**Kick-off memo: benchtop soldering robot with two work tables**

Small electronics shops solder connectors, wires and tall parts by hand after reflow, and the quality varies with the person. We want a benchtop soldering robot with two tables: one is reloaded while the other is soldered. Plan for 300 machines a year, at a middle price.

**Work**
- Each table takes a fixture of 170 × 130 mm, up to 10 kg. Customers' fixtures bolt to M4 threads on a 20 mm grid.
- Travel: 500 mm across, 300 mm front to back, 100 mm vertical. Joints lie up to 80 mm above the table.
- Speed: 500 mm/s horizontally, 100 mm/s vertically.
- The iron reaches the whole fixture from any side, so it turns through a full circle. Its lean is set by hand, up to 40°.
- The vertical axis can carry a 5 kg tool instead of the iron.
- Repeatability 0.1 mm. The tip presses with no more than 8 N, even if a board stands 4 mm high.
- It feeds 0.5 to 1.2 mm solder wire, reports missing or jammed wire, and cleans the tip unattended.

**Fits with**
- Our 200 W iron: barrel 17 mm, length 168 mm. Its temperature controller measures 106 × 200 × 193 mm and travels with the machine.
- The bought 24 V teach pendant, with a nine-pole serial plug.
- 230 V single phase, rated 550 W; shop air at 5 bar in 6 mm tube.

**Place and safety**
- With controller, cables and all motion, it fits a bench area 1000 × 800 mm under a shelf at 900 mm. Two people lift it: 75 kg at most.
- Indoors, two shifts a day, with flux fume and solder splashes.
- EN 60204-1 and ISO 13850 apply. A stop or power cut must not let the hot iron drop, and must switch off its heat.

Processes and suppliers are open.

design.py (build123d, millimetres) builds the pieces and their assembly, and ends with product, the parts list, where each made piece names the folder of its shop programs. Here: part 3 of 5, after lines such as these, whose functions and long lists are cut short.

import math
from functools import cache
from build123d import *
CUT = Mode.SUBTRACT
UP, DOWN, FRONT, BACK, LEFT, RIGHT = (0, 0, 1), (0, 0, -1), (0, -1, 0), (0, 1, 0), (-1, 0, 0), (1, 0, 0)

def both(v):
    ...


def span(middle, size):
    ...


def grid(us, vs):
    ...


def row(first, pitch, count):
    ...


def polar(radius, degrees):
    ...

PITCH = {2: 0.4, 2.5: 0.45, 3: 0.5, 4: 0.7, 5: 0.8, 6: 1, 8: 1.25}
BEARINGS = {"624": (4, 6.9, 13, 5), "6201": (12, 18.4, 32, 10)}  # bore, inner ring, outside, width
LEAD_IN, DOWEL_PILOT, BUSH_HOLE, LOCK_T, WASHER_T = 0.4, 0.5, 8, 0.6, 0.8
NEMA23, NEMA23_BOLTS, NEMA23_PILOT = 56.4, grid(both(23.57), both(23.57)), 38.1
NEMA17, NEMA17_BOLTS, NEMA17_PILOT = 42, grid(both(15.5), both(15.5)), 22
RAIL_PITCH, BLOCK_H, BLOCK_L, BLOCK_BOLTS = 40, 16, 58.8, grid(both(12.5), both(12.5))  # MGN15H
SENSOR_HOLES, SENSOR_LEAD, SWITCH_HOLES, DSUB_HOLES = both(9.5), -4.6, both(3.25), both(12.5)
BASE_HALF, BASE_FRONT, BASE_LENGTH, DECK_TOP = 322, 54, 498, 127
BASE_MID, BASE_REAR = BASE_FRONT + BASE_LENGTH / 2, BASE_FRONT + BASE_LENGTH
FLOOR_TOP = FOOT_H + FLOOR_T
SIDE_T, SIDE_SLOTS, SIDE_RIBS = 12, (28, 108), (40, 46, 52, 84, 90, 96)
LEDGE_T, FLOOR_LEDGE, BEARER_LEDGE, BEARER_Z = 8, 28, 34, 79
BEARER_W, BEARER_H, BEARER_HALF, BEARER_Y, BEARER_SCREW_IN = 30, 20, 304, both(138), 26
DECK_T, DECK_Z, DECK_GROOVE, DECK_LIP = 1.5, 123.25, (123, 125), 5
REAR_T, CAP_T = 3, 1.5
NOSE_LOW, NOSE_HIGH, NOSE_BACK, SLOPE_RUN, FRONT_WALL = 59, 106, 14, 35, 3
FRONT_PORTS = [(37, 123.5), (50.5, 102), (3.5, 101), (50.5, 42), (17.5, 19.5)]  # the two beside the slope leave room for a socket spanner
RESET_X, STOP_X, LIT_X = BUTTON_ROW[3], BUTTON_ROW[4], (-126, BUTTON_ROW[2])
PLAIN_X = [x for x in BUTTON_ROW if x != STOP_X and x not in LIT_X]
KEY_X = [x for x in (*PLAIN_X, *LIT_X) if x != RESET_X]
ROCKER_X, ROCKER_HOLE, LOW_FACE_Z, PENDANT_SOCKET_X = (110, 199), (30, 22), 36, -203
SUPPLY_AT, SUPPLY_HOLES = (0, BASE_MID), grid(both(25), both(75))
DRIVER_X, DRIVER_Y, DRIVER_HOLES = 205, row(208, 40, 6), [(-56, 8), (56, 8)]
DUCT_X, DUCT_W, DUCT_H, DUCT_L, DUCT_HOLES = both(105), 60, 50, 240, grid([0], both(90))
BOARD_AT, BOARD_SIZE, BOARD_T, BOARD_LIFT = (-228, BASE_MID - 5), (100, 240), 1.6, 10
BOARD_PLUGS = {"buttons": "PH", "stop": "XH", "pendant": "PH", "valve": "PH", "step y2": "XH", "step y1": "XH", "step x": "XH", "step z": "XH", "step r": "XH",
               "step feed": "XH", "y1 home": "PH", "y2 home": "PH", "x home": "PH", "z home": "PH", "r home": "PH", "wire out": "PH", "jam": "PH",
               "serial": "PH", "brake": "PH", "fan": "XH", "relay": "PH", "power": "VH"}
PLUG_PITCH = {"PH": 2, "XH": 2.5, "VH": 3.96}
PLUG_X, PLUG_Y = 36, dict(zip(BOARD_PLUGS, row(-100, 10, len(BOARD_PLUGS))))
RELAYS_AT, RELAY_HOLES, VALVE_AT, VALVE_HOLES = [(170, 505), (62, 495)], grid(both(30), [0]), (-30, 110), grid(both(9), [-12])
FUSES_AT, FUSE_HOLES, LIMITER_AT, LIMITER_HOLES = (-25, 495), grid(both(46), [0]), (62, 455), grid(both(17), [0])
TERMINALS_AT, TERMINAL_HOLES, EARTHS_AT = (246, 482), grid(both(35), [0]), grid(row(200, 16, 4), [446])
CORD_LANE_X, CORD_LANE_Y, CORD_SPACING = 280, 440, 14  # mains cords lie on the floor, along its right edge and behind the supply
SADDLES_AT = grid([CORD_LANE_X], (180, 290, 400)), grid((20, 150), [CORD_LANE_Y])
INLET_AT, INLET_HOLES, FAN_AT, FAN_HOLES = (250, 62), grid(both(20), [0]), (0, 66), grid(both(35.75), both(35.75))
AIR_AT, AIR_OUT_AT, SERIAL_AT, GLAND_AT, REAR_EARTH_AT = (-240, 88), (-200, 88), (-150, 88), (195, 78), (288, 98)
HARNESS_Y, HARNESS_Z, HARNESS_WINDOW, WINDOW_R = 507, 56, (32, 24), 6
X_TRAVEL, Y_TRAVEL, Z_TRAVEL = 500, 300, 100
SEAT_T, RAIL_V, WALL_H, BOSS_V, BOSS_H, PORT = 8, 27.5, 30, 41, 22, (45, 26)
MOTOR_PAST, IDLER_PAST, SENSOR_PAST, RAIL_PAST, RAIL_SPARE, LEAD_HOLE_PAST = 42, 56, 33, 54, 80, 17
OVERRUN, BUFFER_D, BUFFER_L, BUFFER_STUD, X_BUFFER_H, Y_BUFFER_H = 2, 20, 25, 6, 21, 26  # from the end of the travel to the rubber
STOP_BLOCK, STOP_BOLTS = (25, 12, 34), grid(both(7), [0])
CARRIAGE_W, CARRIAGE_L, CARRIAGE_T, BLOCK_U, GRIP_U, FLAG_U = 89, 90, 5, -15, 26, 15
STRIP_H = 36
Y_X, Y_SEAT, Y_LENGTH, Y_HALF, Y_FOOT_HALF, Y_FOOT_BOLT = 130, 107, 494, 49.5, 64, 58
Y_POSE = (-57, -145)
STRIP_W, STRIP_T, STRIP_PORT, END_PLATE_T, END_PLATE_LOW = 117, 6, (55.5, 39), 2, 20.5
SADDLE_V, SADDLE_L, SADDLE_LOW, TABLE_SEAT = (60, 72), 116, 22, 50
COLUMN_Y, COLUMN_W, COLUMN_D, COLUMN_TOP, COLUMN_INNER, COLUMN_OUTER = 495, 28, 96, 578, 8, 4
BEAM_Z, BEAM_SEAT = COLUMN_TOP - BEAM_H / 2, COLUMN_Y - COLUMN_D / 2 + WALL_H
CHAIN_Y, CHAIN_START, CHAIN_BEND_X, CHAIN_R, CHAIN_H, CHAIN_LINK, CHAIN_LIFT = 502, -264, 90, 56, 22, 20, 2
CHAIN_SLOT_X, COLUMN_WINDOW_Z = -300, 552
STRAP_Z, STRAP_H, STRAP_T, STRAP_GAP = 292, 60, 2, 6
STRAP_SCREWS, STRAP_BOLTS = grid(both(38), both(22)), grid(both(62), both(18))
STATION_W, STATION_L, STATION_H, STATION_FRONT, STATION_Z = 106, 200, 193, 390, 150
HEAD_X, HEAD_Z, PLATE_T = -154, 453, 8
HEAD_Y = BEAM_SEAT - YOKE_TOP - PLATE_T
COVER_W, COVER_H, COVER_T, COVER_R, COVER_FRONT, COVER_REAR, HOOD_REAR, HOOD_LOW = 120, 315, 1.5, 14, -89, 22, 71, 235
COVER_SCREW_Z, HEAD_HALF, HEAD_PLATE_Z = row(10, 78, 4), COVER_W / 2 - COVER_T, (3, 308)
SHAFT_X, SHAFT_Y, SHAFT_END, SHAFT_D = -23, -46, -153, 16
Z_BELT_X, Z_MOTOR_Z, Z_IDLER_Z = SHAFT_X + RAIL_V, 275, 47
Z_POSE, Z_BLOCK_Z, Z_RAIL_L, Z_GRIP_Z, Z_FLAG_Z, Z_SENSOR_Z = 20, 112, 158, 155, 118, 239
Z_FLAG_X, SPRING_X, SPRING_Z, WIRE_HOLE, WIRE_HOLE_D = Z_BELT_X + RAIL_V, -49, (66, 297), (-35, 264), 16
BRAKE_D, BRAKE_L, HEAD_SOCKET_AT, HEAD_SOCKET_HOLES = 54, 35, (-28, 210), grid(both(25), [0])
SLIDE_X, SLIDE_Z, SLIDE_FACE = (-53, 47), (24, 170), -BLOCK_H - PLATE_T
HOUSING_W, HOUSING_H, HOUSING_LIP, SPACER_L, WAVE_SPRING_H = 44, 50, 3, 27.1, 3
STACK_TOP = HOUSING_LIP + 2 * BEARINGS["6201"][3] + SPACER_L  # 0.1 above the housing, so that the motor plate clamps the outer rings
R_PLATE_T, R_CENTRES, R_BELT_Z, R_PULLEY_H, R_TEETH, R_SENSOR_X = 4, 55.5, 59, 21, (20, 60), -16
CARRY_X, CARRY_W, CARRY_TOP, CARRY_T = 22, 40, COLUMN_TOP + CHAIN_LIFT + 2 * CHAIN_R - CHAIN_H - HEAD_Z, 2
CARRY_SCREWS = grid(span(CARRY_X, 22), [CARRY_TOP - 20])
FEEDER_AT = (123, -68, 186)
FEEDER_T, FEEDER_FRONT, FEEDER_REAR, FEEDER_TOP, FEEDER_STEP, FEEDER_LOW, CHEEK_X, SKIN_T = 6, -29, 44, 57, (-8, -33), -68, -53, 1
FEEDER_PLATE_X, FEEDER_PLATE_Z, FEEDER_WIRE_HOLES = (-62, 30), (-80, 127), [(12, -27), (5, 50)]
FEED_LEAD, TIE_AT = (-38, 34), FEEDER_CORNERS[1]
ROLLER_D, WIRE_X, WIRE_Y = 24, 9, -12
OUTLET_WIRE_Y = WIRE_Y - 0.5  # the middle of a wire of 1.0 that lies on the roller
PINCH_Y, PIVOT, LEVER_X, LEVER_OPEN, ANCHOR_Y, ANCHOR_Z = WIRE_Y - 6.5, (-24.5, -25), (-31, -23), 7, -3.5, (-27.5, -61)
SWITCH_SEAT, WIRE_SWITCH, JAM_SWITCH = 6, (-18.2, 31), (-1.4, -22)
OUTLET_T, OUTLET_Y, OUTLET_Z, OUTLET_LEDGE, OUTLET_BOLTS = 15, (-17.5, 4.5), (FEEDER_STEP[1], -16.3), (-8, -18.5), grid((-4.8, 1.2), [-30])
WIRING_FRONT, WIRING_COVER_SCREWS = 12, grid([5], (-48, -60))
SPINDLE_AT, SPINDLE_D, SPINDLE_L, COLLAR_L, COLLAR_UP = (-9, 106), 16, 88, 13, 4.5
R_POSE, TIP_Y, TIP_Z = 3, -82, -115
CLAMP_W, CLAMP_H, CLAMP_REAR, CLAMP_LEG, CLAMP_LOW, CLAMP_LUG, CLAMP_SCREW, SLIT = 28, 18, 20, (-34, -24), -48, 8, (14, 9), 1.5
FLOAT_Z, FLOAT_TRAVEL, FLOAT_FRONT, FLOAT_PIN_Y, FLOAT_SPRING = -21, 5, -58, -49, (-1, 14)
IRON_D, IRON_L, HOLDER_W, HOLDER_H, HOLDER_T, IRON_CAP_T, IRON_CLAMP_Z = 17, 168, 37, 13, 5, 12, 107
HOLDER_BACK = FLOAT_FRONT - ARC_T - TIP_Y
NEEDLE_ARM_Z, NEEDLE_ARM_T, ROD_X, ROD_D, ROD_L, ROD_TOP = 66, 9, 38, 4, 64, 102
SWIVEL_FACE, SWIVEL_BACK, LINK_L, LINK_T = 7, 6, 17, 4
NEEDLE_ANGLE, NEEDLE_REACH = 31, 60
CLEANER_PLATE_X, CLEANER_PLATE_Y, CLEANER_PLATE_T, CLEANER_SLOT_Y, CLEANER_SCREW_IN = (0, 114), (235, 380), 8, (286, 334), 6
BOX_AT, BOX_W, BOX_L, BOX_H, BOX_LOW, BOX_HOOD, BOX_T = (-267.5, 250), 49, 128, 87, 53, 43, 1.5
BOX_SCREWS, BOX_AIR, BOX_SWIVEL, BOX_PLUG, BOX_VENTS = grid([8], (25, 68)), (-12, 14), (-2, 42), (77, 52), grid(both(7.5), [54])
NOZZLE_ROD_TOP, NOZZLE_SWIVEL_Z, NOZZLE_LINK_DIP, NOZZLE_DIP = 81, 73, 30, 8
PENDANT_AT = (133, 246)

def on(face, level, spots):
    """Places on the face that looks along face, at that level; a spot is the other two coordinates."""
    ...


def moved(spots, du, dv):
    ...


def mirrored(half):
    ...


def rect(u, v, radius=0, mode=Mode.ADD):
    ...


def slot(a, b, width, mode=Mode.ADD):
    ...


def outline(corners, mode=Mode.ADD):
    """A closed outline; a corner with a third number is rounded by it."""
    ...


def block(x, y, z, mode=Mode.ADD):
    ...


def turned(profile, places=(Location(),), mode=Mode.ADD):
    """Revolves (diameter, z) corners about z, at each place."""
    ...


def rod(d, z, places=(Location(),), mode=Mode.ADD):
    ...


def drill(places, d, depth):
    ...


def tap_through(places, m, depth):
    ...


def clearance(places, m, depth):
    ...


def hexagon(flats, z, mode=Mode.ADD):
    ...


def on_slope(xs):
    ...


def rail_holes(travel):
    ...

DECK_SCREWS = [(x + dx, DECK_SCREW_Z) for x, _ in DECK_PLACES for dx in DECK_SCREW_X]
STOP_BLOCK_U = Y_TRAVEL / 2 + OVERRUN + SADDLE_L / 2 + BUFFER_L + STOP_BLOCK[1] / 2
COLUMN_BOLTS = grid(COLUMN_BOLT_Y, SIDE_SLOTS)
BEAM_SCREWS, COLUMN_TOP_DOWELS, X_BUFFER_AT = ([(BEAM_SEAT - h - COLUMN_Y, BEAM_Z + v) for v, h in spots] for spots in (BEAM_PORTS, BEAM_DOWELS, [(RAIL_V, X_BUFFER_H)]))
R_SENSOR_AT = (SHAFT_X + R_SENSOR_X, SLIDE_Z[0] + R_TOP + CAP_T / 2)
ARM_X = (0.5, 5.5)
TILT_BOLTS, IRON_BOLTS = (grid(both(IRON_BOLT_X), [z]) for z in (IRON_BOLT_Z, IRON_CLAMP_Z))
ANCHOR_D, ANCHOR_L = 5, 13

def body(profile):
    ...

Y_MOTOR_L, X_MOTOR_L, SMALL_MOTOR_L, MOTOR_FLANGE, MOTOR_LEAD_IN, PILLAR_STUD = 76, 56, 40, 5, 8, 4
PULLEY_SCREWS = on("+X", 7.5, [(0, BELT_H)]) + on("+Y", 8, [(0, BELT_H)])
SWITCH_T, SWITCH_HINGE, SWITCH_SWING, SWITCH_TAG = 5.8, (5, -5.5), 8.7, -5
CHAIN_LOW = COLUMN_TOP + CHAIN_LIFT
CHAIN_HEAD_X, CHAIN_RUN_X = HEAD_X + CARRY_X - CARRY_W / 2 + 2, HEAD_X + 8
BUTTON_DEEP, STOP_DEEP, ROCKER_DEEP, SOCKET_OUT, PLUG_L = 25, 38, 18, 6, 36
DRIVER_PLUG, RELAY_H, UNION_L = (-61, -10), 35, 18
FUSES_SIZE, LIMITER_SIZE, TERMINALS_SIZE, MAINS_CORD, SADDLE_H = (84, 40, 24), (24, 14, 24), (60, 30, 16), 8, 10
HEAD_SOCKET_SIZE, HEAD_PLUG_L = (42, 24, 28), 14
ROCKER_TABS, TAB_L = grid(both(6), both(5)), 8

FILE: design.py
def cord_saddle():
    with BuildPart() as saddle:
        with BuildSketch(Plane.XZ):
            rect(both(CORD_SPACING - 1), (0, SADDLE_H))
            for x in span(0, CORD_SPACING):
                slot((x, 0), (x, MAINS_CORD / 2), MAINS_CORD, CUT)
        extrude(amount=5, both=True)
        clearance(on("+Z", SADDLE_H, [(0, 0)]), 3, SADDLE_H)
    return saddle.part


def power_supply():
    with BuildPart() as supply:
        block(span(0, 115), span(0, 215), (0, 30))
        block(both(45), (95, 108), (16, 30), CUT)
        drill(on("+Z", 30, [(20, -50)]), 56, 2)
        tap_through(on("-Z", 0, SUPPLY_HOLES), 4, 5)
    return supply.part


@cache
def duct():
    with BuildPart() as channel:
        with BuildSketch(Plane.XZ):
            outline(mirrored([(DUCT_W / 2, 0), (DUCT_W / 2, DUCT_H - 5), (DUCT_W / 2 - 0.6, DUCT_H - 5), (DUCT_W / 2 - 0.6, DUCT_H - 2), (DUCT_W / 2, DUCT_H - 2), (DUCT_W / 2, DUCT_H),
                              (DUCT_W / 2 - 1.5, DUCT_H), (DUCT_W / 2 - 1.5, 1.5)]))
        extrude(amount=DUCT_L / 2, both=True)
        with Locations(*[(0, y, 23) for y in row(5 - DUCT_L / 2, 10, DUCT_L // 10)]):
            Box(DUCT_W, 6, 40, mode=CUT)
        clearance(on("+Z", 1.5, DUCT_HOLES), 4, 1.5)
    return channel.part


@cache
def duct_lid():
    w = DUCT_W / 2
    with BuildPart() as lid:
        with BuildSketch(Plane.XZ):
            outline(mirrored([(w + 1, 1.2), (w + 1, -4.5), (w, -4.5), (w - 0.4, -3), (w - 0.4, -2.05), (w + 0.05, -2.05), (w + 0.05, 0)]))
        extrude(amount=DUCT_L / 2, both=True)
    return lid.part


def air_valve():
    with BuildPart() as valve:
        block(both(11), (-6, 14), (0, 24))
        block(both(13), (-17, -6), (0, 3))
        rod(20, (24, 50), [Pos(0, 4)])
        rod(10, both(22), on("+X", 0, [(4, 12)]))
        clearance(on("+Z", 3, VALVE_HOLES), 3, 3)
    return valve.part


def mains_inlet():
    with BuildPart() as inlet:
        block(both(24), both(18), (0, 3))
        with BuildSketch():
            RectangleRounded(28.6, 32.6, 2)
        extrude(amount=-45)
        with BuildSketch(Plane.XY.offset(3)):  # IEC 60320 C14
            outline(mirrored([(12, -5), (12, 6), (7, 11.5)]))
        extrude(amount=-17, mode=CUT)
        clearance(on("+Z", 3, INLET_HOLES), 3, 3)
    return inlet.part


def fan():
    with BuildPart() as frame:
        with BuildSketch():
            RectangleRounded(80, 80, 4)
            Circle(38, mode=CUT)
        extrude(amount=25)
        rod(32, (0, 23))
        with BuildSketch():
            Rectangle(78, 4)
            Rectangle(4, 78)
        extrude(amount=3)
        with Locations(*[Rot(0, 0, a) * Pos(25, 0, 14) * Rot(40, 0, 0) for a in row(0, 360 / 7, 7)]):
            Box(22, 20, 1)
        tap_through(on("-Z", 0, FAN_HOLES), 4, 25)
    return frame.part


def bulkhead(thread, flats, out, back):
    """A push-in union through a wall."""
    with BuildPart() as union:
        hexagon(flats, (0, out))
        rod(thread, (-back, 0))
        rod(thread / 2, (-back, out), mode=CUT)
    return union.part


def tube_union():
    """Screws onto the plunger; the tube is pushed into its other end."""
    with BuildPart() as union:
        hexagon(7, (0, UNION_L))
        turned([(0, 0), (4, 0), (4, 6), (2.4, 6), (1.5, 9), (1.5, 10), (3, 10), (3, UNION_L), (0, UNION_L)], mode=CUT)
    return union.part


def gland():
    with BuildPart() as part:
        turned([(6, -8), (12, -8), (12, 5.5), (16.8, 5.5), (16.8, 17), (12, 22), (6, 22)])
        hexagon(15, (0, 3.5))
        rod(6, (0, 3.5), mode=CUT)
    return part.part


def ring_terminal():
    with BuildPart() as lug:
        with BuildSketch():
            Circle(4.5)
            rect(both(2), (0, 14))
            Circle(2.15, mode=CUT)
        extrude(amount=1)
    return lug.part


def p_clip():
    with BuildPart() as clip:
        block(both(5), (-5, 20), (0, 1.5))
        rod(9, both(5), on("+X", 0, [(CLIP_REACH, 5)]))
        rod(6, both(5), on("+X", 0, [(CLIP_REACH, 5)]), CUT)
        clearance(on("+Z", 1.5, [(0, 0)]), 3, 1.5)
    return clip.part


# ---- Bought parts: soldering
CLIP_REACH, STATION_FACE, STATION_KEY_Z, STATION_SCREEN = 21, 6, 98, (span(0, 50), span(130, 30))
NEEDLE_L, NOZZLE_PORT = 78, (20, -22)


def station_case():
    """From the middle of its lower front edge."""
    with BuildPart() as case:
        block(span(0, STATION_W), (STATION_FACE, STATION_L), (0, STATION_H))
        fillet(case.edges().filter_by(Axis.Y), 3)
        rod(14, (-6, 0), on("+Z", 0, grid(both(40), (20, 180))))
        rod(16, (0, 10), on("+Y", STATION_L, [(20, 150), (20, 40)]))
        tap_through(on("+X", STATION_W / 2, moved(STRAP_BOLTS, COLUMN_Y - STATION_FRONT, STRAP_Z - STATION_Z)), 4, 8)
        block(span(-STATION_W / 2, 1), (50, 160), (45, 70), CUT)
        rod(6, (0, 1.5), on("-X", -STATION_W / 2, grid((48, 166), [22])) + on("+X", STATION_W / 2, grid([185], (50, 148))))
    return case.part


def station_front():
    with BuildPart() as front:
        block(span(0, STATION_W), (0, STATION_FACE), (0, STATION_H))
        fillet(front.edges().filter_by(Axis.Y), 3)
        block(STATION_SCREEN[0], (0, 2), STATION_SCREEN[1], CUT)
        block(both(10), (-2, 0), span(20, 13))
        rod(5, (0, 1), on("-Y", 0, grid(both(37), [134])))
    return front.part


def station_screen():
    with BuildPart() as screen:
        block(STATION_SCREEN[0], (0.5, 2), STATION_SCREEN[1])
    return screen.part


def iron():
    """With Z at the top it passes 20 under the head, which leaves its cord a bend of three diameters."""
    return body([(0, 0), (1, 0), (6, 10), (6, 14), (11, 14), (11, 37), (17, 37), (19, 39), (19, 53), (IRON_D, 53), (IRON_D, IRON_L - 1), (IRON_D - 2, IRON_L), (0, IRON_L)])


def needle():
    """From the tip of the iron."""
    return body([(1.3, 5), (1.8, 5), (1.8, 20), (ROD_D, 28), (ROD_D, 68), (6, 68), (6, NEEDLE_L), (1.3, NEEDLE_L)])


def nozzle():
    with BuildPart() as part:
        turned([(0, -42), (8, -42), (8, -36), (5, -36), (5, -32), (10, -32), (10, -12), (ROD_D, -12), (ROD_D, 20), (2.5, 22), (2.5, 38), (1.5, 38), (1.5, -24), (0, -24)])
        rod(9, (0, NOZZLE_PORT[0] - 4), on("-Y", 0, [(0, NOZZLE_PORT[1])]))
    return part.part


PENDANT_GLAND = Pos(0, 0, 15) * Rot(65, 0, 0)


def pendant_case():
    """From the middle of its lower end."""
    with BuildPart() as case:
        with BuildSketch():
            outline(mirrored([(43, 0, 10), (43, 125, 30), (54, 150, 30), (54, 226, 12)]))
        extrude(amount=24)
        fillet(case.edges().group_by(Axis.Z)[-1], 5)
        block(both(40), (150, 210), (23, 24), CUT)
        with Locations(*[(x, y, 24) for x, y in grid(row(-30, 15, 5), row(18, 15, 8))]):
            Box(11, 10, 3)
        with Locations(*[(x, y, 12) for x, y in grid(both(43), row(18, 12, 8))]):  # grip ribs
            Box(3, 5, 14)
        rod(10, (-4, 12), [PENDANT_GLAND])
    return case.part


def pendant_screen():
    with BuildPart() as screen:
        block(both(40), (150, 210), (23, 23.8))
    return screen.part


def ferrite():
    return body([(6.4, -19), (9, -19), (17, -13), (17, 13), (9, 19), (6.4, 19)])


# ---- Places
def within(frames, places):
    """Each of the places, in each of the frames."""
    return [frame * p for frame in (frames if isinstance(frames, list) else [frames]) for p in places]


def point(frame, *xyz):
    return [round(c, 2) for c in (frame * Pos(*xyz)).position]


def way(frame, *xyz):
    return [round(c, 4) for c in (frame * Pos(*xyz)).position - frame.position]


FLOOR, REAR = Pos(0, 0, FLOOR_TOP), BASE_REAR + REAR_T
Y_AXES = [Pos(x, BASE_MID, Y_SEAT) for x in both(Y_X)]
X_AXIS = Plane((0, BEAM_SEAT, BEAM_Z), x_dir=(0, 0, 1), z_dir=(0, -1, 0)).location
HEAD = Pos(HEAD_X, HEAD_Y, HEAD_Z)
Z_AXIS = HEAD * Plane((Z_BELT_X, 0, 0), x_dir=(-1, 0, 0), z_dir=(0, -1, 0)).location
LONG_AXES = list(zip([*Y_AXES, X_AXIS], (Y_TRAVEL, Y_TRAVEL, X_TRAVEL)))
CARRIAGES = [axis * Pos(0, u) for (axis, _), u in zip(LONG_AXES, (*Y_POSE, -HEAD_X))]
PULLEYS = [axis * Pos(0, -travel / 2 - MOTOR_PAST) for axis, travel in LONG_AXES] + [Z_AXIS * Pos(0, -Z_MOTOR_Z)]
IDLERS = [axis * Pos(0, travel / 2 + IDLER_PAST) for axis, travel in LONG_AXES] + [Z_AXIS * Pos(0, -Z_IDLER_Z)]
MOTORS = within(PULLEYS, [Pos(0, 0, -SEAT_T)])
GRIPS = within(CARRIAGES, [Pos(0, GRIP_U)]) + [Z_AXIS * Pos(0, -Z_GRIP_Z)]
FLAGS = within(CARRIAGES, [Pos(-RAIL_V, FLAG_U, BLOCK_H)]) + within(HEAD, on("-Y", -BLOCK_H, [(Z_FLAG_X, Z_FLAG_Z)]))
SENSORS = [axis * Pos(-RAIL_V, travel / 2 + SENSOR_PAST) for axis, travel in LONG_AXES] + [Z_AXIS * Pos(-RAIL_V, -Z_SENSOR_Z)]
SENSORS += [HEAD * on("-Y", SLIDE_FACE, [R_SENSOR_AT])[0] * Rot(0, 0, 90)]
TABLES = within(CARRIAGES[:2], [Pos(0, 0, TABLE_SEAT)])
Y_ENDS = [axis * Rot(0, 0, turn) * Pos(0, -(Y_LENGTH + END_PLATE_T) / 2) for axis in Y_AXES for turn in (0, 180)]
COLUMNS = [Pos(x, COLUMN_Y) for x in both(BASE_HALF)]
COLUMN_CAPS = [column_at * Pos(0, 0, COLUMN_TOP) * Rot(0, 0, turn) for column_at, turn in zip(COLUMNS, (180, 0))]
SIDE_BOLTS = [p for face, x in zip(("-X", "+X"), both(BASE_HALF)) for p in on(face, x, moved(COLUMN_BOLTS, COLUMN_Y, 0))]
STRAP = COLUMNS[0] * Pos(0, 0, STRAP_Z)
STATION = Pos(-BASE_HALF - COLUMN_W - STRAP_GAP - STATION_W / 2, STATION_FRONT, STATION_Z)
BUTTONS, ROCKERS = on_slope([*PLAIN_X, *LIT_X]), on("-Y", NOSE_BACK, grid(ROCKER_X, [LOW_FACE_Z]))
SOCKETS = on("-Y", NOSE_BACK, [(PENDANT_SOCKET_X, LOW_FACE_Z)]) + within(on("+Y", REAR, [SERIAL_AT]), [Rot(0, 0, 180)])
INLET, AIR_INLET, AIR_OUTLET, GLAND = on("+Y", REAR, [INLET_AT, AIR_AT, AIR_OUT_AT, GLAND_AT])
BOARD = FLOOR * Pos(*BOARD_AT, BOARD_LIFT)
DRIVERS = within(FLOOR, [Pos(DRIVER_X, y) for y in DRIVER_Y])
DUCTS = within(FLOOR, [Pos(x, BASE_MID) for x in DUCT_X])
SUPPLY, VALVE, FUSES, LIMITER, TERMINALS, *RELAYS = within(FLOOR, [Pos(*at) for at in (SUPPLY_AT, VALVE_AT, FUSES_AT, LIMITER_AT, TERMINALS_AT, *RELAYS_AT)])

SADDLES = within(FLOOR, [Pos(*at) * Rot(0, 0, turn) for spots, turn in zip(SADDLES_AT, (0, 90)) for at in spots])
EARTHS = within(FLOOR, [Pos(*at) for at in EARTHS_AT])
REAR_EARTH = on("-Y", BASE_REAR, [REAR_EARTH_AT])[0] * Rot(0, 0, 180)
DECK_SEATS = on("+Y", REAR + DECK_T, DECK_SCREWS)
BEARERS = [Pos(0, BASE_MID + y, BEARER_Z) for y in BEARER_Y]
STOP_BLOCKS = [axis * Rot(0, 0, turn) * Pos(0, -STOP_BLOCK_U) for axis in Y_AXES for turn in (0, 180)]
BUFFERS = within(STOP_BLOCKS, on("+Y", STOP_BLOCK[1] / 2, [(0, Y_BUFFER_H)])) + within(COLUMNS[0], on("+X", 0, X_BUFFER_AT)) + within(COLUMNS[1], on("-X", 0, X_BUFFER_AT))
GROMMETS = on("+X", SIDE_T - BASE_HALF, [(HARNESS_Y, HARNESS_Z)]) + on("+X", -BASE_HALF, [(HARNESS_Y, COLUMN_WINDOW_Z)]) + [Pos(CHAIN_SLOT_X, HARNESS_Y, COLUMN_TOP) * Rot(0, 0, 90)]
HEAD_SOCKET = HEAD * on("+Y", PLATE_T, [HEAD_SOCKET_AT])[0]
STRAP_SEATS = within(STRAP, on("+X", STRAP_T, STRAP_SCREWS) + on("+X", STRAP_T - COLUMN_W - STRAP_GAP, STRAP_BOLTS))

HOUSING = HEAD * Pos(SHAFT_X, SHAFT_Y, SLIDE_Z[0])
R_BEARINGS = within(HOUSING, [Pos(0, 0, z) for z in (HOUSING_LIP, STACK_TOP - BEARINGS["6201"][3])])
R_MOTOR = HOUSING * Pos(R_CENTRES, 0, STACK_TOP) * Rot(0, 0, 180)
R_PULLEYS = [R_MOTOR * Pos(0, 0, R_BELT_Z - STACK_TOP), HOUSING * Pos(0, 0, R_BELT_Z) * Rot(0, 0, R_POSE - 90)]
WRIST = HEAD * Pos(SHAFT_X, SHAFT_Y, SHAFT_END) * Rot(0, 0, R_POSE)
MINI_GUIDE = WRIST * on("-Y", CLAMP_LEG[0], [(0, FLOAT_Z)])[0]
TIP = WRIST * Pos(0, TIP_Y, TIP_Z)
TILT_SEATS = within(TIP, on("-Y", HOLDER_BACK - HOLDER_T, TILT_BOLTS))
NEEDLE_ARM = TIP * Pos(0, 0, NEEDLE_ARM_Z)
NEEDLE = TIP * Rot(0, 90 - NEEDLE_ANGLE, 0)
NEEDLE_GRIP = polar(NEEDLE_REACH, NEEDLE_ANGLE)
LINK_DIP = math.degrees(math.acos((NEEDLE_GRIP[0] - ROD_X) / LINK_L))
ROD_SWIVEL = TIP * Pos(ROD_X, 0, NEEDLE_GRIP[1] + polar(LINK_L, LINK_DIP)[1])

FEEDER = HEAD * Pos(*FEEDER_AT)
FEED = FEEDER * on("+X", 0, [(0, 0)])[0]
PINCH = FEED * Pos(PINCH_Y, 0, ARM_X[1] + 1)
SWITCH_SEATS = [FEED * Pos(*WIRE_SWITCH, SWITCH_SEAT), FEED * Pos(*JAM_SWITCH, SWITCH_SEAT) * Rot(0, 0, 90)]
SWITCHES = [SWITCH_SEATS[0] * Pos(0, 0, SWITCH_T) * Rot(180, 0, 0), SWITCH_SEATS[1]]  # the wire switch has its hinge on top, so that its lever trails
PLUNGER = FEEDER * Pos(WIRE_X, OUTLET_WIRE_Y)
TUBE_UNION = FEEDER * on("-Z", OUTLET_Z[0], [(WIRE_X, OUTLET_WIRE_Y)])[0]
SPINDLE = FEEDER * on("-Y", FEEDER_REAR, [SPINDLE_AT])[0]
KEEPER = SPINDLE * Pos(0, COLLAR_UP, SPINDLE_L)
ANCHORS = within(HEAD, on("-Y", 0, [(SPRING_X, SPRING_Z[1])]) + on("+Y", -BLOCK_H, [(SPRING_X, SPRING_Z[0])]))
ANCHORS += within(FEEDER, on("-X", -FEEDER_T, [(ANCHOR_Y, ANCHOR_Z[1])]) + on("+X", LEVER_X[1], [(ANCHOR_Y, ANCHOR_Z[0])]))
BALANCE = HEAD * Pos(SPRING_X, -BLOCK_H / 2, SPRING_Z[0] + ANCHOR_D / 2)
PINCH_SPRING_AT = FEEDER * Pos((LEVER_X[1] - FEEDER_T) / 2, ANCHOR_Y, ANCHOR_Z[1] + ANCHOR_D / 2)
FLOAT_SPRING_AT = WRIST * Pos(0, FLOAT_PIN_Y, FLOAT_SPRING[0])
BUSHES = within(SENSORS[:3], [Pos(SENSOR_LEAD, LEAD_HOLE_PAST)])
BUSHES += within(FEEDER, on("+Y", FEEDER_REAR + FEEDER_T, FEEDER_WIRE_HOLES) + on("+Z", FEEDER_TOP + SKIN_T, [FEED_LEAD]))
BUSHES += within(FEEDER, on("-Y", WIRING_FRONT, FEEDER_WIRE_HOLES[:1]))
BRACKET_SEATS = within(HEAD, on("+Y", PLATE_T + CARRY_T, CARRY_SCREWS))
COVER_SCREWS = within(HEAD, [p for face, x in zip(("-X", "+X"), both(COVER_W / 2)) for p in on(face, x, grid([PLATE_T / 2], COVER_SCREW_Z))])
CLIP = COVER_SCREWS.pop(2) * Rot(0, 0, 90)

CLEANER = Pos(-BASE_HALF, 0, DECK_TOP)
BOX = Pos(*BOX_AT, DECK_TOP + CLEANER_PLATE_T)
AIR_UNION = BOX * on("-Y", 0, [BOX_AIR])[0]
NOZZLE_ROD = BOX * Pos(BOX_SWIVEL[0], -SWIVEL_FACE)
NOZZLE_SWIVEL = NOZZLE_ROD * Pos(0, 0, NOZZLE_SWIVEL_Z) * Rot(0, 0, 90)
LINKS = [ROD_SWIVEL * Pos(0, -SWIVEL_FACE) * Rot(0, LINK_DIP, 0), NOZZLE_SWIVEL * Pos(0, -SWIVEL_FACE) * Rot(0, 180 - NOZZLE_LINK_DIP, 0)]
NOZZLE = Pos(point(LINKS[1], LINK_L, -LINK_T - SWIVEL_FACE, 0)) * Rot(-90 - NOZZLE_DIP, 0, 0) * Rot(0, 0, -90)
SWIVELS = [ROD_SWIVEL, NEEDLE * Pos(0, 0, NEEDLE_REACH), NOZZLE_ROD * Pos(0, 0, BOX_SWIVEL[1]) * Rot(0, 0, 180), NOZZLE_SWIVEL, NOZZLE]
LINK_SCREWS = within([SWIVELS[k] for k in (0, 1, 3, 4)], on("-Y", -SWIVEL_FACE - LINK_T, [(0, 0)]))
PENDANT = Pos(*PENDANT_AT, Y_SEAT + STRIP_H + STRIP_T)
PLUG = SOCKETS[0] * Pos(0, 0, SOCKET_OUT)
FERRITES = [Plane(at, z_dir=along).location for at, along in (((120, 171, 173.6), (-1, -2, 0)), ((-139, -45, 71), (-4, -1.6, -2.4)))]


# ---- Cables
def course(body_name, corners, d):
    """Straight from corner to corner, with bends of a little over three diameters."""
    corners = [Vector(c) for c in corners]
    ways = [(b - a).normalized() for a, b in zip(corners, corners[1:])]
    stations = [(corners[0], ways[0])]
    for corner, before, after in zip(corners[1:], ways, ways[1:]):
        reach = 3.2 * d * math.tan(math.radians(before.get_angle(after)) / 2)
        stations += [(corner - before * reach, before), (corner + after * reach, after)]
    stations.append((corners[-1], ways[-1]))
    return [[body_name, [round(c, 2) for c in p], [round(c, 4) for c in w]] for p, w in stations]


def drape(body_name, points):
    """Hangs smoothly through the points; the first and the last only give it its direction."""
    return [[body_name, list(p), [round(c, 4) for c in ((Vector(b) - Vector(p)).normalized() + (Vector(p) - Vector(a)).normalized()).normalized()]]
            for a, p, b in zip(points, points[1:], points[2:])]


def cable(d, through, finish="black rubber"):
    return {"d": d, "finish": finish, "through": through}


def fixed(d, corners, finish="black rubber"):
    return cable(d, course("frame", corners, d), finish)


def twin(lead):
    """A lead of two cores, side by side."""
    d = lead["d"]
    return [cable(0.6 * d, [[name, [round(c + shift, 2) for c in at], along] for name, at, along in lead["through"]], lead["finish"]) for shift in both(0.25 * d)]


def cord(d, core_d, corners, cores):
    """A sheathed mains cord. Each core is a colour and its two terminals, each with the way that the core runs there."""
    sheath = course("frame", corners, d)
    shifts = [polar((d - core_d) / 3, a) for a in row(45, 360 / len(cores), len(cores))]
    return [cable(d, sheath), *(cable(core_d, [["frame", *first], *([name, [round(c + s, 2) for c, s in zip(at, (0.7 * a, 0.7 * a, b))], along] for name, at, along in sheath[1:]), ["frame", *last]], colour + " rubber")
                                for (colour, first, last), (a, b) in zip(cores, shifts))]


CORE_WIRE, WIRE, SIGNAL, MAINS_WIRE, FEED_WIRE, MOTOR_WIRE, HOSE, IRON_CORD, PENDANT_CORD, STATION_CORD = 1.2, 2, 2.5, 2.5, 3.5, 4, 4, 5, 6, 6
DUCT_Z, FRONT_CROSSING, REAR_CROSSING, PANEL_LANE = 48, 166, 462, (68, 63)
DRIVEN = ["y2", "y1", "x", "z", "r", "feed"]
LANES = {"z": 494.5, "r": 498.5, "feed": 502.5, "z home": 505.8, "r home": 508.3, "brake": 510.6, "wire out": 512.6, "jam": 514.6, "x": 517.6, "x home": 520.8}
HEAD_PINS = dict(zip(["r home", "r", "z home", "feed", "z", "brake", "wire out", "jam"], row(-17.5, 5, 8)))
CHAIN_UNDER, CHAIN_OVER = CHAIN_LOW + CHAIN_H / 2, CHAIN_LOW + 2 * CHAIN_R - CHAIN_H / 2
COLUMN_CELL = -BASE_HALF - 16


def from_board(plug, to_y, pin=0):
    """From a plug of the motion board along the left duct; pins count from the plug's middle."""
    x, y, z = point(BOARD, PLUG_X + PLUG_PITCH[BOARD_PLUGS[plug]] * pin, PLUG_Y[plug], BOARD_T)
    lane = DUCT_X[0] + 2.4 * (list(BOARD_PLUGS).index(plug) - len(BOARD_PLUGS) // 2)
    return [(x, y, z), (x, y, DUCT_Z), (lane, y, DUCT_Z), (lane, to_y, DUCT_Z)]


def from_driver(axis, height, to_y):
    """From a terminal of a driver along the right duct."""
    k = DRIVEN.index(axis)
    x, y, z = point(DRIVERS[k], *DRIVER_PLUG, height)
    lane = DUCT_X[1] + 20 - 8 * k
    return [(x, y, z), (lane, y, z), (lane, to_y, z)]


def to_rear(axis):
    """A motor's lead rises at the end of the duct, and crosses well above the mains cord."""
    start = from_driver(axis, 8, 420)
    return [*start, (start[-1][0], 438, DUCT_Z), (start[-1][0], REAR_CROSSING, DUCT_Z)]


def to_panel(plug, end, pin=0):
    """From the board, between the Y motors, to the back of the front panel."""
    start = from_board(plug, FRONT_CROSSING, pin)
    return [*start, (-65, FRONT_CROSSING, DUCT_Z), (-65, *PANEL_LANE), (end[0][0], *PANEL_LANE), *end]


def up_the_column(start, name):
    x, y, z = start[-1]
    lane = LANES[name]
    return [*start, (-200, y, z), (-250, lane, HARNESS_Z), (COLUMN_CELL, lane, HARNESS_Z), (COLUMN_CELL, lane, COLUMN_WINDOW_Z)]


def round_the_chain(y):
    return [["head", [CHAIN_RUN_X + 10, y, CHAIN_UNDER], [1, 0, 0]],
            *(["head", [CHAIN_BEND_X + polar(CHAIN_R - CHAIN_H / 2, a)[0], y, CHAIN_LOW + CHAIN_R + polar(CHAIN_R - CHAIN_H / 2, a)[1]], [polar(1, a + 90)[0], 0, polar(1, a + 90)[1]]]
              for a in row(-90, 45, 5))]


def to_head(name, d, start):
    """Up the left column, out of the top of the beam and through the drag chain, into the head's plug."""
    y, pin = LANES[name], point(HEAD_SOCKET, HEAD_PINS[name], 0, HEAD_SOCKET_SIZE[2] + HEAD_PLUG_L)
    rise = [(CHAIN_SLOT_X, y, COLUMN_WINDOW_Z), (CHAIN_SLOT_X, y, CHAIN_UNDER), (CHAIN_START, y, CHAIN_UNDER)]
    drop = [(CHAIN_HEAD_X + 20, y, CHAIN_OVER), (HEAD_X, y, CHAIN_OVER), (pin[0], y, pin[2]), pin]
    return cable(d, course("frame", up_the_column(start, name) + rise, d) + round_the_chain(y) + course("head", drop, d))


def head_terminal(name, side, pin=0):
    """On the top (1) or the underside (-1) of the head's socket, where each lead has a plug of its own."""
    return point(HEAD_SOCKET, HEAD_PINS[name], -side * HEAD_SOCKET_SIZE[1] / 2, 20 + 5 * pin)


def into_head(name, dx, dz, depth):
    """From the socket through the hole in the head plate."""
    start, (x, _, z) = head_terminal(name, 1), point(HEAD, WIRE_HOLE[0] + dx, 0, WIRE_HOLE[1] + dz)
    return [start, (x, start[1], z), (x, HEAD_Y - depth, z)]


def behind_head(name, x, pin=0):
    """From the socket, under the chain bracket to the right."""
    start = head_terminal(name, -1, pin)
    return [start, (*start[:2], start[2] - 18), (HEAD_X + x, start[1], start[2] - 18)]


def on_head(d, corners, onward=(), finish="black rubber"):
    return cable(d, course("head", corners, d) + list(onward), finish)


def to_switch(name, pin, hole, onward):
    """One core, along the back of the feeder plate and through a bush."""
    behind = FEEDER_REAR + FEEDER_T + 10
    return on_head(CORE_WIRE, [*behind_head(name, 94, pin), point(FEEDER, -18, behind, 15), point(FEEDER, hole[0], behind, hole[1]), *onward], finish="grey rubber")


def motor_lead(frame, size, length, out=0):
    return point(frame, 0, size / 2 + 1.5 + out, MOTOR_LEAD_IN - length)


def sensor_lead(frame, out, h=9):
    return point(frame, SENSOR_LEAD, out, h)


def under_seat(frame):
    return [sensor_lead(frame, LEAD_HOLE_PAST, h) for h in (-30, 9)] + [sensor_lead(frame, 3.5)]


def above(p, z=70):
    return (p[0], p[1], z)


def jumper(d, a, b, finish):
    return fixed(d, [a, above(a), above(b), b], finish)


SUPPLY_TERMINALS = [point(SUPPLY, x, 101, 16) for x in row(-36, 12, 7)]  # live, neutral, earth, two minus, two plus
CONTACTS = [[point(relay, 14, y, RELAY_H) for y in both(9)] for relay in RELAYS]


def mains_wiring():
    """All of it keeps to the right rear corner, or runs in sheathed cords on the floor. Each clamp and each lug takes one conductor."""
    live, neutral, on_live, on_neutral, heater = ([point(TERMINALS, x, y, TERMINALS_SIZE[2]) for y in row(-9, 6, 4)] for x in row(22, -11, 5))
    lugs, rear_lug = [point(earth, 0, 14, LOCK_T + 0.5) for earth in EARTHS], point(REAR_EARTH, 0, 14, LOCK_T + 0.5)
    inlet = [point(INLET, x, y, -45) for x, y in ((7, 0), (-7, 0), (0, 8))]
    green, red = ([point(frame, *tab, -ROCKER_DEEP - TAB_L) for tab in ROCKER_TABS] for frame in ROCKERS)
    inner, outer = span(CORD_LANE_X, CORD_SPACING)
    lane, low = CORD_LANE_Y - CORD_SPACING / 2, FLOOR_TOP + MAINS_CORD / 2
    station = point(STATION, 20, STATION_L + 5, 40)

    def to_rocker(x, y, end):
        return [(x, 462, 40), (x, 430, low), (x, 165, low), (x, 125, 30), (x, y, 30), (end, y, 30)]

    def into_lug(k, corners):
        return fixed(MAINS_WIRE, [*corners, (lugs[k][0], lugs[k][1] + 3, 44), lugs[k]], "green rubber")

    def switched(pairs):
        return [(colour, (clamp, UP), (tab, FRONT)) for colour, clamp, tab in pairs]

    return [
        *(fixed(MAINS_WIRE, [pin, above(pole[3], pin[2]), pole[3]], colour) for pin, pole, colour in zip(inlet, (live, neutral), ("brown rubber", "blue rubber"))),
        into_lug(3, [inlet[2], (lugs[3][0], 475, inlet[2][2])]),
        into_lug(2, [rear_lug, (rear_lug[0], rear_lug[1] - 3, 60), (275, 500, 60), (lugs[2][0], 475, 60)]),
        *cord(MAINS_CORD, MAINS_WIRE, to_rocker(outer, 64, ROCKER_X[1] + 25),
              switched([("brown", live[0], red[0]), ("blue", neutral[0], red[2]), ("brown", on_live[0], red[1]), ("blue", on_neutral[0], red[3])])),
        *cord(MAINS_CORD, MAINS_WIRE, [(214, 474, 44), (182, lane, low), (-4, lane, low), (-24, 420, 42)],
              [(colour, start, (end, DOWN)) for colour, start, end in zip(("brown", "blue", "green"), ((on_live[1], UP), (on_neutral[1], UP), (lugs[0], BACK)), SUPPLY_TERMINALS)]),
        jumper(MAINS_WIRE, on_live[3], CONTACTS[0][1], "brown rubber"),
        *cord(MAINS_CORD, MAINS_WIRE, to_rocker(inner, 76, ROCKER_X[0] + 25), switched([("brown", CONTACTS[0][0], green[0]), ("brown", heater[0], green[1])])),
        *cord(STATION_CORD, WIRE, [station, (station[0], 630, station[2]), (station[0], 630, GLAND_AT[1]), (GLAND_AT[0], 630, GLAND_AT[1]), (GLAND_AT[0], BASE_REAR - 25, GLAND_AT[1])],
              [(colour, (station, BACK), (end, DOWN)) for colour, end in (("brown", heater[3]), ("blue", on_neutral[3]), ("green", lugs[1]))])]


def wiring():
    supply, drives = SUPPLY_TERMINALS, CONTACTS[1]
    ways, returns = ([point(FUSES, x, y, FUSES_SIZE[2]) for x in row(-36, 12, 7)] for y in both(14))
    feeds = [point(FUSES, FUSES_SIZE[0] / 2 - 2, y, FUSES_SIZE[2]) for y in (-9, 0, 9)]
    limiter = [point(LIMITER, x, 0, LIMITER_SIZE[2]) for x in both(7)]
    coils = [[point(relay, -14, y, RELAY_H) for relay in RELAYS] for y in row(-12, 8, 4)]  # coil and mirror contact

    def back_of(frame, deep):
        return [point(frame, 0, 0, -62), point(frame, 0, 0, -deep)]

    def to_tags(plug, pins, frame, deep, finish):
        """Two cores, each from its own pin of the plug to its own tag."""
        return [fixed(CORE_WIRE, to_panel(plug, back_of(frame * Pos(0, y), deep), pin), finish) for pin, y in zip(pins, both(4))]

    def to_fuses(axis, height, end, finish):
        start = from_driver(axis, height, 420)
        return fixed(SIGNAL, [*start, (start[-1][0], 445, 60), (start[-1][0], 468, 60), (end[0], 468, 60), above(end, 60), end], finish)

    y_motors = [[motor_lead(MOTORS[k], NEMA23, Y_MOTOR_L, out) for out in (30, 0)] for k in (0, 1)]
    y2_start, y1_start = from_driver("y2", 8, FRONT_CROSSING + 8), from_driver("y1", 8, y_motors[0][0][1])
    x_motor = motor_lead(MOTORS[2], NEMA23, X_MOTOR_L)
    z_motor, r_motor = motor_lead(MOTORS[3], NEMA23, X_MOTOR_L), motor_lead(R_MOTOR, NEMA17, SMALL_MOTOR_L)
    z_home, r_home = sensor_lead(SENSORS[3], -3.5), sensor_lead(SENSORS[4], 3.5)
    r_in, z_home_in, r_home_in = into_head("r", 0, -4, 60), into_head("z home", 3, 3, 27), into_head("r home", -3, 3, 36)
    jam_hole, wire_hole = FEEDER_WIRE_HOLES
    over_plate = [(-44, 94, 100), (-44, 64, 122), (TIE_AT[0], FEEDER_REAR + FEEDER_T / 2, FEEDER_PLATE_Z[1] + 2.5), (-58, 37, 112), (-50, 36, 85), (*FEED_LEAD, FEEDER_TOP + 6), (*FEED_LEAD, 20)]
    feed_motor = motor_lead(FEED * Pos(0, 0, -FEEDER_T), NEMA17, SMALL_MOTOR_L)
    brake, socket_side = point(MOTORS[3], 0, BRAKE_D / 2, -X_MOTOR_L - 8), [point(HEAD_SOCKET, HEAD_SOCKET_SIZE[0] / 2, -10, deep) for deep in (22, 16)]
    socket = point(SOCKETS[0], 0, 0, -8)
    iron_lane, iron_pin = CHAIN_Y - 12, point(HEAD_SOCKET, -15, 6, HEAD_SOCKET_SIZE[2] + HEAD_PLUG_L)
    return [
        *mains_wiring(),
        *(jumper(FEED_WIRE, a, b, "red rubber") for a, b in ((supply[6], drives[0]), (drives[1], limiter[1]), (limiter[0], feeds[0]), (supply[5], feeds[1]))),
        jumper(FEED_WIRE, supply[4], feeds[2], "black rubber"),
        *(fixed(WIRE, [*from_board("power", end[1], pin - 0.5), above(end, DUCT_Z), end], finish) for pin, (end, finish) in enumerate(((ways[0], "red rubber"), (returns[0], "black rubber")))),
        *(fixed(CORE_WIRE, [*from_board("relay", 521, pin - 2), (-40, 521, 62), (tags[1][0], 521, 62), above(tags[1], 62), tags[1]]) for pin, tags in enumerate(coils[:3])),
        fixed(CORE_WIRE, [*from_board("relay", 521, 1), (-40, 521, 62), (coils[3][0][0] - 12, 521, 62), above(coils[3][0], 62), coils[3][0]]),
        *(jumper(CORE_WIRE, a, b, "black rubber") for a, b in (coils[0], coils[1], (coils[3][1], coils[2][0]))),
        *twin(fixed(SIGNAL, [*from_board("fan", BASE_REAR - 14), (FAN_AT[0] - 40, BASE_REAR - 14, DUCT_Z)])),
        fixed(SIGNAL, [*from_board("serial", 490), (SERIAL_AT[0], 490, 70), (SERIAL_AT[0], 520, SERIAL_AT[1]), point(SOCKETS[1], 0, 0, -8)], "grey rubber"),
        *twin(fixed(SIGNAL, [*from_board("valve", FRONT_CROSSING), (VALVE_AT[0], FRONT_CROSSING, 56), point(VALVE, 0, 14, 40)])),
        fixed(SIGNAL, to_panel("pendant", [(socket[0], 43, PANEL_LANE[1]), (socket[0], 43, socket[2]), socket]), "grey rubber"),
        *(core for k, x in enumerate(both(4)) for core in to_tags("stop", span(2 * k - 2, 1), on_slope([STOP_X])[0] * Pos(x, 0), STOP_DEEP, "yellow rubber")),
        *to_tags("stop", span(2, 1), on_slope([RESET_X])[0], BUTTON_DEEP, "grey rubber"),
        *(core for k, key in enumerate(on_slope(KEY_X)) for core in to_tags("buttons", (k - 4, 1), key * Pos(-3, 0), BUTTON_DEEP, "grey rubber")),
        *(core for k, lamp in enumerate(on_slope(LIT_X)) for core in to_tags("buttons", (2, 3 + k), lamp * Pos(4, 0), BUTTON_DEEP, "red rubber")),
        *(fixed(SIGNAL, from_board("step " + axis, FRONT_CROSSING) + from_driver(axis, 36, FRONT_CROSSING)[::-1], "grey rubber") for axis in DRIVEN),
        *(to_fuses(axis, 22, end, "red rubber") for axis, end in zip(DRIVEN, ways[1:])),
        *(to_fuses(axis, 16, end, "black rubber") for axis, end in zip(DRIVEN, returns[1:])),
        fixed(MOTOR_WIRE, [*y2_start, motor_lead(MOTORS[1], NEMA23, Y_MOTOR_L, 12), y_motors[1][1]]),
        fixed(MOTOR_WIRE, y1_start + y_motors[0]),
        fixed(MOTOR_WIRE, [*up_the_column(to_rear("x"), "x"), (150, LANES["x"], COLUMN_WINDOW_Z), (x_motor[0] - 30, *x_motor[1:]), x_motor]),
        *(fixed(SIGNAL, [*from_board(f"y{k + 1} home", 470), (sensor_lead(SENSORS[k], 0)[0], 470, DUCT_Z), (*sensor_lead(SENSORS[k], LEAD_HOLE_PAST)[:2], DUCT_Z), *under_seat(SENSORS[k])[1:]], "grey rubber") for k in (0, 1)),
        fixed(SIGNAL, [*up_the_column(from_board("x home", REAR_CROSSING), "x home"), (sensor_lead(SENSORS[2], LEAD_HOLE_PAST)[0], LANES["x home"], COLUMN_WINDOW_Z),
                       sensor_lead(SENSORS[2], LEAD_HOLE_PAST, BEAM_SEAT - LANES["x home"]), *under_seat(SENSORS[2])[1:]], "grey rubber"),
        *(to_head(axis, MOTOR_WIRE, to_rear(axis)) for axis in ("z", "r", "feed")),
        *(to_head(name, SIGNAL if "home" in name else WIRE, from_board(name, REAR_CROSSING)) for name in ("z home", "r home", "brake", "wire out", "jam")),
        on_head(MOTOR_WIRE, [socket_side[0], above(z_motor, socket_side[0][2] + 2), z_motor]),
        *twin(on_head(WIRE, [socket_side[1], above(brake, socket_side[1][2] + 2), brake])),
        on_head(MOTOR_WIRE, [*r_in, point(HEAD, -5, -76, 245), point(HEAD, 45, -76, 230), point(HEAD, 48, -78, 200)],
                course("z slide", [point(HEAD, 32.5, -82.5, 135), (r_motor[0], HEAD_Y - 82.5, r_motor[2]), r_motor], MOTOR_WIRE)),
        on_head(MOTOR_WIRE, [*behind_head("feed", 79), point(HEAD, 79, 30, 260)],
                drape("head", [point(FEEDER, *p) for p in over_plate]) + course("head", [point(FEEDER, *FEED_LEAD, FEEDER_TOP), point(FEEDER, *FEED_LEAD, 34), feed_motor], MOTOR_WIRE)),
        on_head(SIGNAL, [*z_home_in, (z_home[0], *z_home_in[-1][1:]), (*z_home[:2], z_home_in[-1][2]), z_home]),
        on_head(SIGNAL, [*r_home_in, point(HEAD, -45, -40, 245)], course("z slide", [(r_home[0] - 10, r_home[1], r_home[2] + 40), (r_home[0] - 10, *r_home[1:]), r_home], SIGNAL)),
        *(to_switch("wire out", pin, wire_hole, [*(point(FEEDER, x, y, wire_hole[1]) for x, y in ((wire_hole[0], 36), (1, 22))), point(FEEDER, 1, 0, 54), point(FEEDER, 1, -26, 54),
                                            point(SWITCHES[0], -9, -5 * pin, 3), point(SWITCHES[0], SWITCH_TAG, -5 * pin, 3)]) for pin in (0, 1)),
        *(to_switch("jam", pin, jam_hole, [point(FEEDER, jam_hole[0], 3 - 5 * pin, jam_hole[1]), point(SWITCHES[1], SWITCH_TAG, 5 * pin, 3)]) for pin in (0, 1)),
        cable(IRON_CORD, course("frame", [point(STATION, 20, STATION_L + 10, 150), point(STATION, 20, STATION_L + 30, 150), (-318, 620, 300), (-318, 552, 340), (-318, 552, CHAIN_UNDER),
                                          (-300, iron_lane, CHAIN_UNDER), (CHAIN_START, iron_lane, CHAIN_UNDER)], IRON_CORD)
              + round_the_chain(iron_lane) + course("head", [(CHAIN_HEAD_X + 20, iron_lane, CHAIN_OVER), (HEAD_X, iron_lane, CHAIN_OVER), (iron_pin[0], iron_lane, iron_pin[2]), iron_pin], IRON_CORD)),
        cable(IRON_CORD, [["head", point(HEAD_SOCKET, -HEAD_SOCKET_SIZE[0] / 2, -6, 25), LEFT], ["head", point(HEAD_SOCKET, -HEAD_SOCKET_SIZE[0] / 2 - 20, -6, 5), FRONT],
                          ["head", point(CLIP, 0, CLIP_REACH, 5)[:2] + [640], DOWN]]
              + [["head", point(CLIP, 0, CLIP_REACH, 5)[:2] + [610], [0, 0, -1]]]
              + drape("head", [(-219, 427, 610), (-240, 422, 555), (-268, 405, 497), (-276, 369, 451), (-265, 318, 434), (-237, 275, 432)])
              + drape("iron", [(-265, 318, 434), (-215, 270, 427), (-179, 272, 398), point(TIP, 0, 0, IRON_L), point(TIP, 0, 0, 0)])[:-1] + [["iron", point(TIP, 0, 0, IRON_L), [0, 0, -1]]]),
        cable(3, [["jam plunger", point(TUBE_UNION, 0, 0, UNION_L), [0, 0, -1]]]
              + drape("head", [(-22, 322, 580), (-22, 314, 552), (-22, 289, 504), (-27, 250, 463), (-44, 196, 428), (-64, 152, 386), (-72, 131, 333), (-62, 141, 282)])
              + drape("z slide", [(-72, 131, 333), (-62, 141, 282), (-48, 175, 253), (-49, 217, 245), (-62, 258, 238)])
              + [["iron", point(NEEDLE, 0, 0, NEEDLE_L + reach), way(NEEDLE, 0, 0, -1)] for reach in (15, 0)], "white plastic"),
        cable(PENDANT_CORD, [["pendant", point(PENDANT * PENDANT_GLAND, 0, 0, 12), way(PENDANT_GLAND, 0, 0, 1)], *(["pendant", point(FERRITES[0], 0, 0, z), way(FERRITES[0], 0, 0, 1)] for z in both(19)),
                             *drape("frame", [(111, 154, 174), (80, 130, 170), (15, 119, 168), (-15, 167, 160), (38, 270, 145), (60, 345, 131), (25, 383, 130), (-15, 365, 130), (-20, 276, 130), (-8, 205, 130),
                                              (-20, 97, 131), (-41, 33, 132), (-75, -8, 106), (-118, -36, 82)]),
                             *(["frame", point(FERRITES[1], 0, 0, z), way(FERRITES[1], 0, 0, 1)] for z in both(19)), ["frame", [-191, -55, 42], [-1, 0.6, -0.4]], ["frame", point(PLUG, 0, 0, PLUG_L), [0, 1, 0]]]),
        fixed(6, [point(AIR_INLET, 0, 0, -16), (AIR_AT[0], 490, AIR_AT[1]), (-285, 470, 62), (-285, 152, 62), (-90, 152, 28), (-85, VALVE_AT[1] + 4, 28), point(VALVE, -22, 4, 12)], "blue plastic"),
        fixed(HOSE, [point(VALVE, 22, 4, 12), point(VALVE, 45, 4, 12), point(VALVE, 45, 40, 54), (-276, VALVE_AT[1] + 40, 70), (-276, 462, 70), (AIR_OUT_AT[0], 500, AIR_OUT_AT[1]), point(AIR_OUTLET, 0, 0, -10)], "blue plastic"),
        fixed(HOSE, [point(AIR_OUTLET, 0, 0, 7), point(AIR_OUTLET, 0, 0, 30), (-215, REAR + 30, 130), (-238, 523, 127), (-258, 453, 127), point(BOX, BOX_AIR[0], BOX_L + 20, BOX_AIR[1]), point(AIR_UNION, 0, 0, -10)], "grey plastic"),
        cable(HOSE, [["frame", point(AIR_UNION, 0, 0, 11), [0, -1, 0]], ["frame", [-294, 214, 150], [-0.7, -0.5, 0.5]], ["frame", [-300, 205, 182], [0.4, 0, 0.9]],
                     ["frame", point(NOZZLE, 0, -NOZZLE_PORT[0], NOZZLE_PORT[1]), [1, 0, 0]]], "clear"),
    ]


# ---- Lists
def each(name, count=1, k=0):
    """The k-th set of count copies."""
    return [f"{name}-{k * count + i + 1}" for i in range(count)]


def one(*names, k=0):
    return [f"{name}-{k + 1}" for name in names]


def put(copies, toward=None, travel=60):
    return {"put": copies, "from": list(toward), "travel": travel} if toward else {"put": copies}


def lead_in(copies, *moves):
    return {"put": copies, "path": [list(m) for m in moves]}


def wound(name):
    """An endless belt is laid over its wheels while the idler or the motor is slack in its slots"""
    return {"put": [name], "in_place": "wound"}


def group(name, steps, toward, travel=60):
    return [{"group": name, "steps": steps}, put(["@" + name], toward, travel)]


def held(steps):
    return [c for s in steps for c in (held(s["steps"]) if "group" in s else s["put"]) if c[0] != "@"]


def made(material, finish, *names):
    return {name: {"folder": name.lower().replace(" ", "_"), "material": material, "finish": finish} for name in names}


def standard(size, *names):
    return {name: {"bought": size, **({"finish": "stainless steel"} if size.startswith("ISO") else {})} for name in names}


def thread(male, d, start, end, pitch=None):
    return {"male": male, "d": d, "pitch": pitch or PITCH[d], "from": list(start), "to": list(end)}


def tapped(m, spots, top, depth):
    return [thread(False, m, (*s, top), (*s, top - depth)) for s in spots]


def bought(name, finish, grams, threads=(), **more):
    return {"bought": name, "finish": finish, "grams": grams, **({"threads": list(threads)} if threads else {}), **more}


AXES = ["y1", "y2", "x", "z"]


def motor_copies(k):
    return one("Y motor", "Y motor shaft", k=k) if k < 2 else one("Head motor", "Head motor shaft") if k == 2 else one("Z motor", "Z motor shaft")


def fit_motor(k):
    out, back = way(PULLEYS[k], *UP), way(PULLEYS[k], *DOWN)
    steps = [put(motor_copies(k)), put(one("Drive pulley", k=k), out), *(put([name], way(PULLEYS[k] * seat, *UP)) for name, seat in zip(each("Pulley set screw", 2, k), PULLEY_SCREWS))]
    return [*group(AXES[k] + " motor", steps, back, 100), put(each("Motor screw", 4, k), back, 100)]


def fit_idler(k):
    out, name = way(IDLERS[k], *UP), AXES[k]
    slide = {"group": name + " idler slide", "steps": [put(one("Idler slide", k=k)), put(one("Idler pin", k=k), out)]}
    enter = lead_in(["@" + slide["group"]], way(IDLERS[k], 0, 0, -25), way(IDLERS[k], 0, 100, 0) if name == "x" else way(IDLERS[k], 0, 0, -20))
    return [slide, enter, put(each("Idler washer", 2, k), out), put(each("Idler screw", 2, k), out), put(one("Idler", "Idler hub", k=k), out),
            lead_in(one("Idler clip", k=k), way(IDLERS[k], -9, 0, 0), way(IDLERS[k], 0, 0, 40))]


def fit_sensor(k, toward):
    return [put(one("Home sensor", k=k), toward), put(each("Sensor screw", 2, k), way(SENSORS[k], *UP))]

def carriage(k):
    out, under = way(CARRIAGES[k], *UP), way(CARRIAGES[k], *DOWN)
    return [put(one("Carriage plate", k=k)), put(each("Guide block", 2, k), under), put(each("Block screw", 8, k), out), put(one("Home flag", k=k), under), put(each("Flag screw", 2, k), under)]


def fit_grip(k):
    """The grip is set on the slack belt beside the carriage, lifted with it to tighten its set screws, and drawn under the carriage."""
    screws = each("Grip screw", 2, k) if k < 3 else each("Z slide screw", 2, 2)
    steps = [put(one("Belt grip", k=k)), put(each("Grip set screw", 2, k), way(GRIPS[k], *RIGHT)), put(one("Clamp plate", k=k), way(GRIPS[k], *DOWN))]
    return [{"group": AXES[k] + " grip", "steps": steps}, lead_in([f"@{AXES[k]} grip"], way(GRIPS[k], 0, 32 if k < 3 else -32, 0), way(GRIPS[k], 0, 0, 40)), put(screws, way(GRIPS[k], *UP))]


def belt_axis(k, channel):
    """The first rail is tightened against the shoulder; the second is only nipped until the carriage has been run along it."""
    (axis, travel), kind, j = LONG_AXES[k], "YYX"[k], k % 2
    out = way(axis, *UP)
    return [put([channel]), put(each(kind + " rail", 2, j), out), put(each(kind + " rail screw", 2 * len(rail_holes(travel)), j), out), *fit_motor(k),
            *group(AXES[k] + " carriage", carriage(k), way(axis, *BACK), 460), *fit_idler(k), wound(f"{kind} belt-{j + 1}"), *fit_grip(k),
            *fit_sensor(k, out), put(one("Cable bush", k=k), out)]


def fit_stop(k):
    return [*group(f"stop {k + 1}", [put(one("Stop block", k=k)), put(one("Buffer", k=k), way(BUFFERS[k], *UP))], UP), put(each("Stop block screw", 2, k), DOWN)]


def fit_column(k, name, side):
    """It comes from the side onto its dowels, and its screws find slot nuts that a sprung ball keeps in place."""
    inward = way(BUFFERS[4 + k], *UP)
    steps = [put(one(name)), put(one("Buffer", k=4 + k), inward), *([] if k else [put(one("Window grommet"), inward)])]
    return [*group(name.lower(), steps, side), put(each("Column screw", 4, k), side)]


def fit_carrier(k, name):
    out = way(CARRIAGES[k], *UP)
    return [put([name], out), put(each("Carrier screw", 4, k), out)]


def fit_socket(k):
    out = way(SOCKETS[k], *UP)
    return [put(one("D socket", k=k), out), put(each("Jack post", 2, k), out)]


def fit_swivel(k, toward):
    return [put(one("Swivel", k=k), toward), put(one("Swivel set screw", k=k), way(SWIVELS[k], *BACK), 12)]


ON_SLOPE, UNDER_SLOPE = way(BUTTONS[0], *UP), way(BUTTONS[0], 0, 0, -44)
FRONT_STEPS = [
    put(one("Front panel")), put(each("Push button", len(PLAIN_X)), ON_SLOPE), *(put(one("Start button", "Light ring", k=k), ON_SLOPE) for k in (0, 1)),
    lead_in(each("Button nut", len(BUTTONS)), UNDER_SLOPE, (0, 50, 0)), put(one("Stop switch", "Stop head"), ON_SLOPE), lead_in(one("Stop nut"), UNDER_SLOPE, (0, 50, 0)),
    put(one("Heater switch", "Green rocker"), FRONT), put(one("Mains switch", "Red rocker"), FRONT), *fit_socket(0),
    *(step for k, side in enumerate((LEFT, RIGHT)) for step in (put(one("Front cap", k=k), side), put(each("Cap screw", len(FRONT_PORTS), k), side)))]
REAR_STEPS = [
    put(one("Rear panel")), put(one("Mains inlet"), BACK), put(each("Inlet screw", 2), BACK), put(one("Fan"), FRONT), put(each("Fan screw", 4), BACK), *fit_socket(1),
    put(one("Air inlet", "Air outlet", "Cable gland"), BACK), put(one("Air inlet nut", "Air outlet nut", "Gland nut"), FRONT),
    put(one("Earth stud"), BACK), put(["Earth washer-5"], FRONT), put(["Earth lug-5"], FRONT), put(one("Earth nut"), FRONT)]
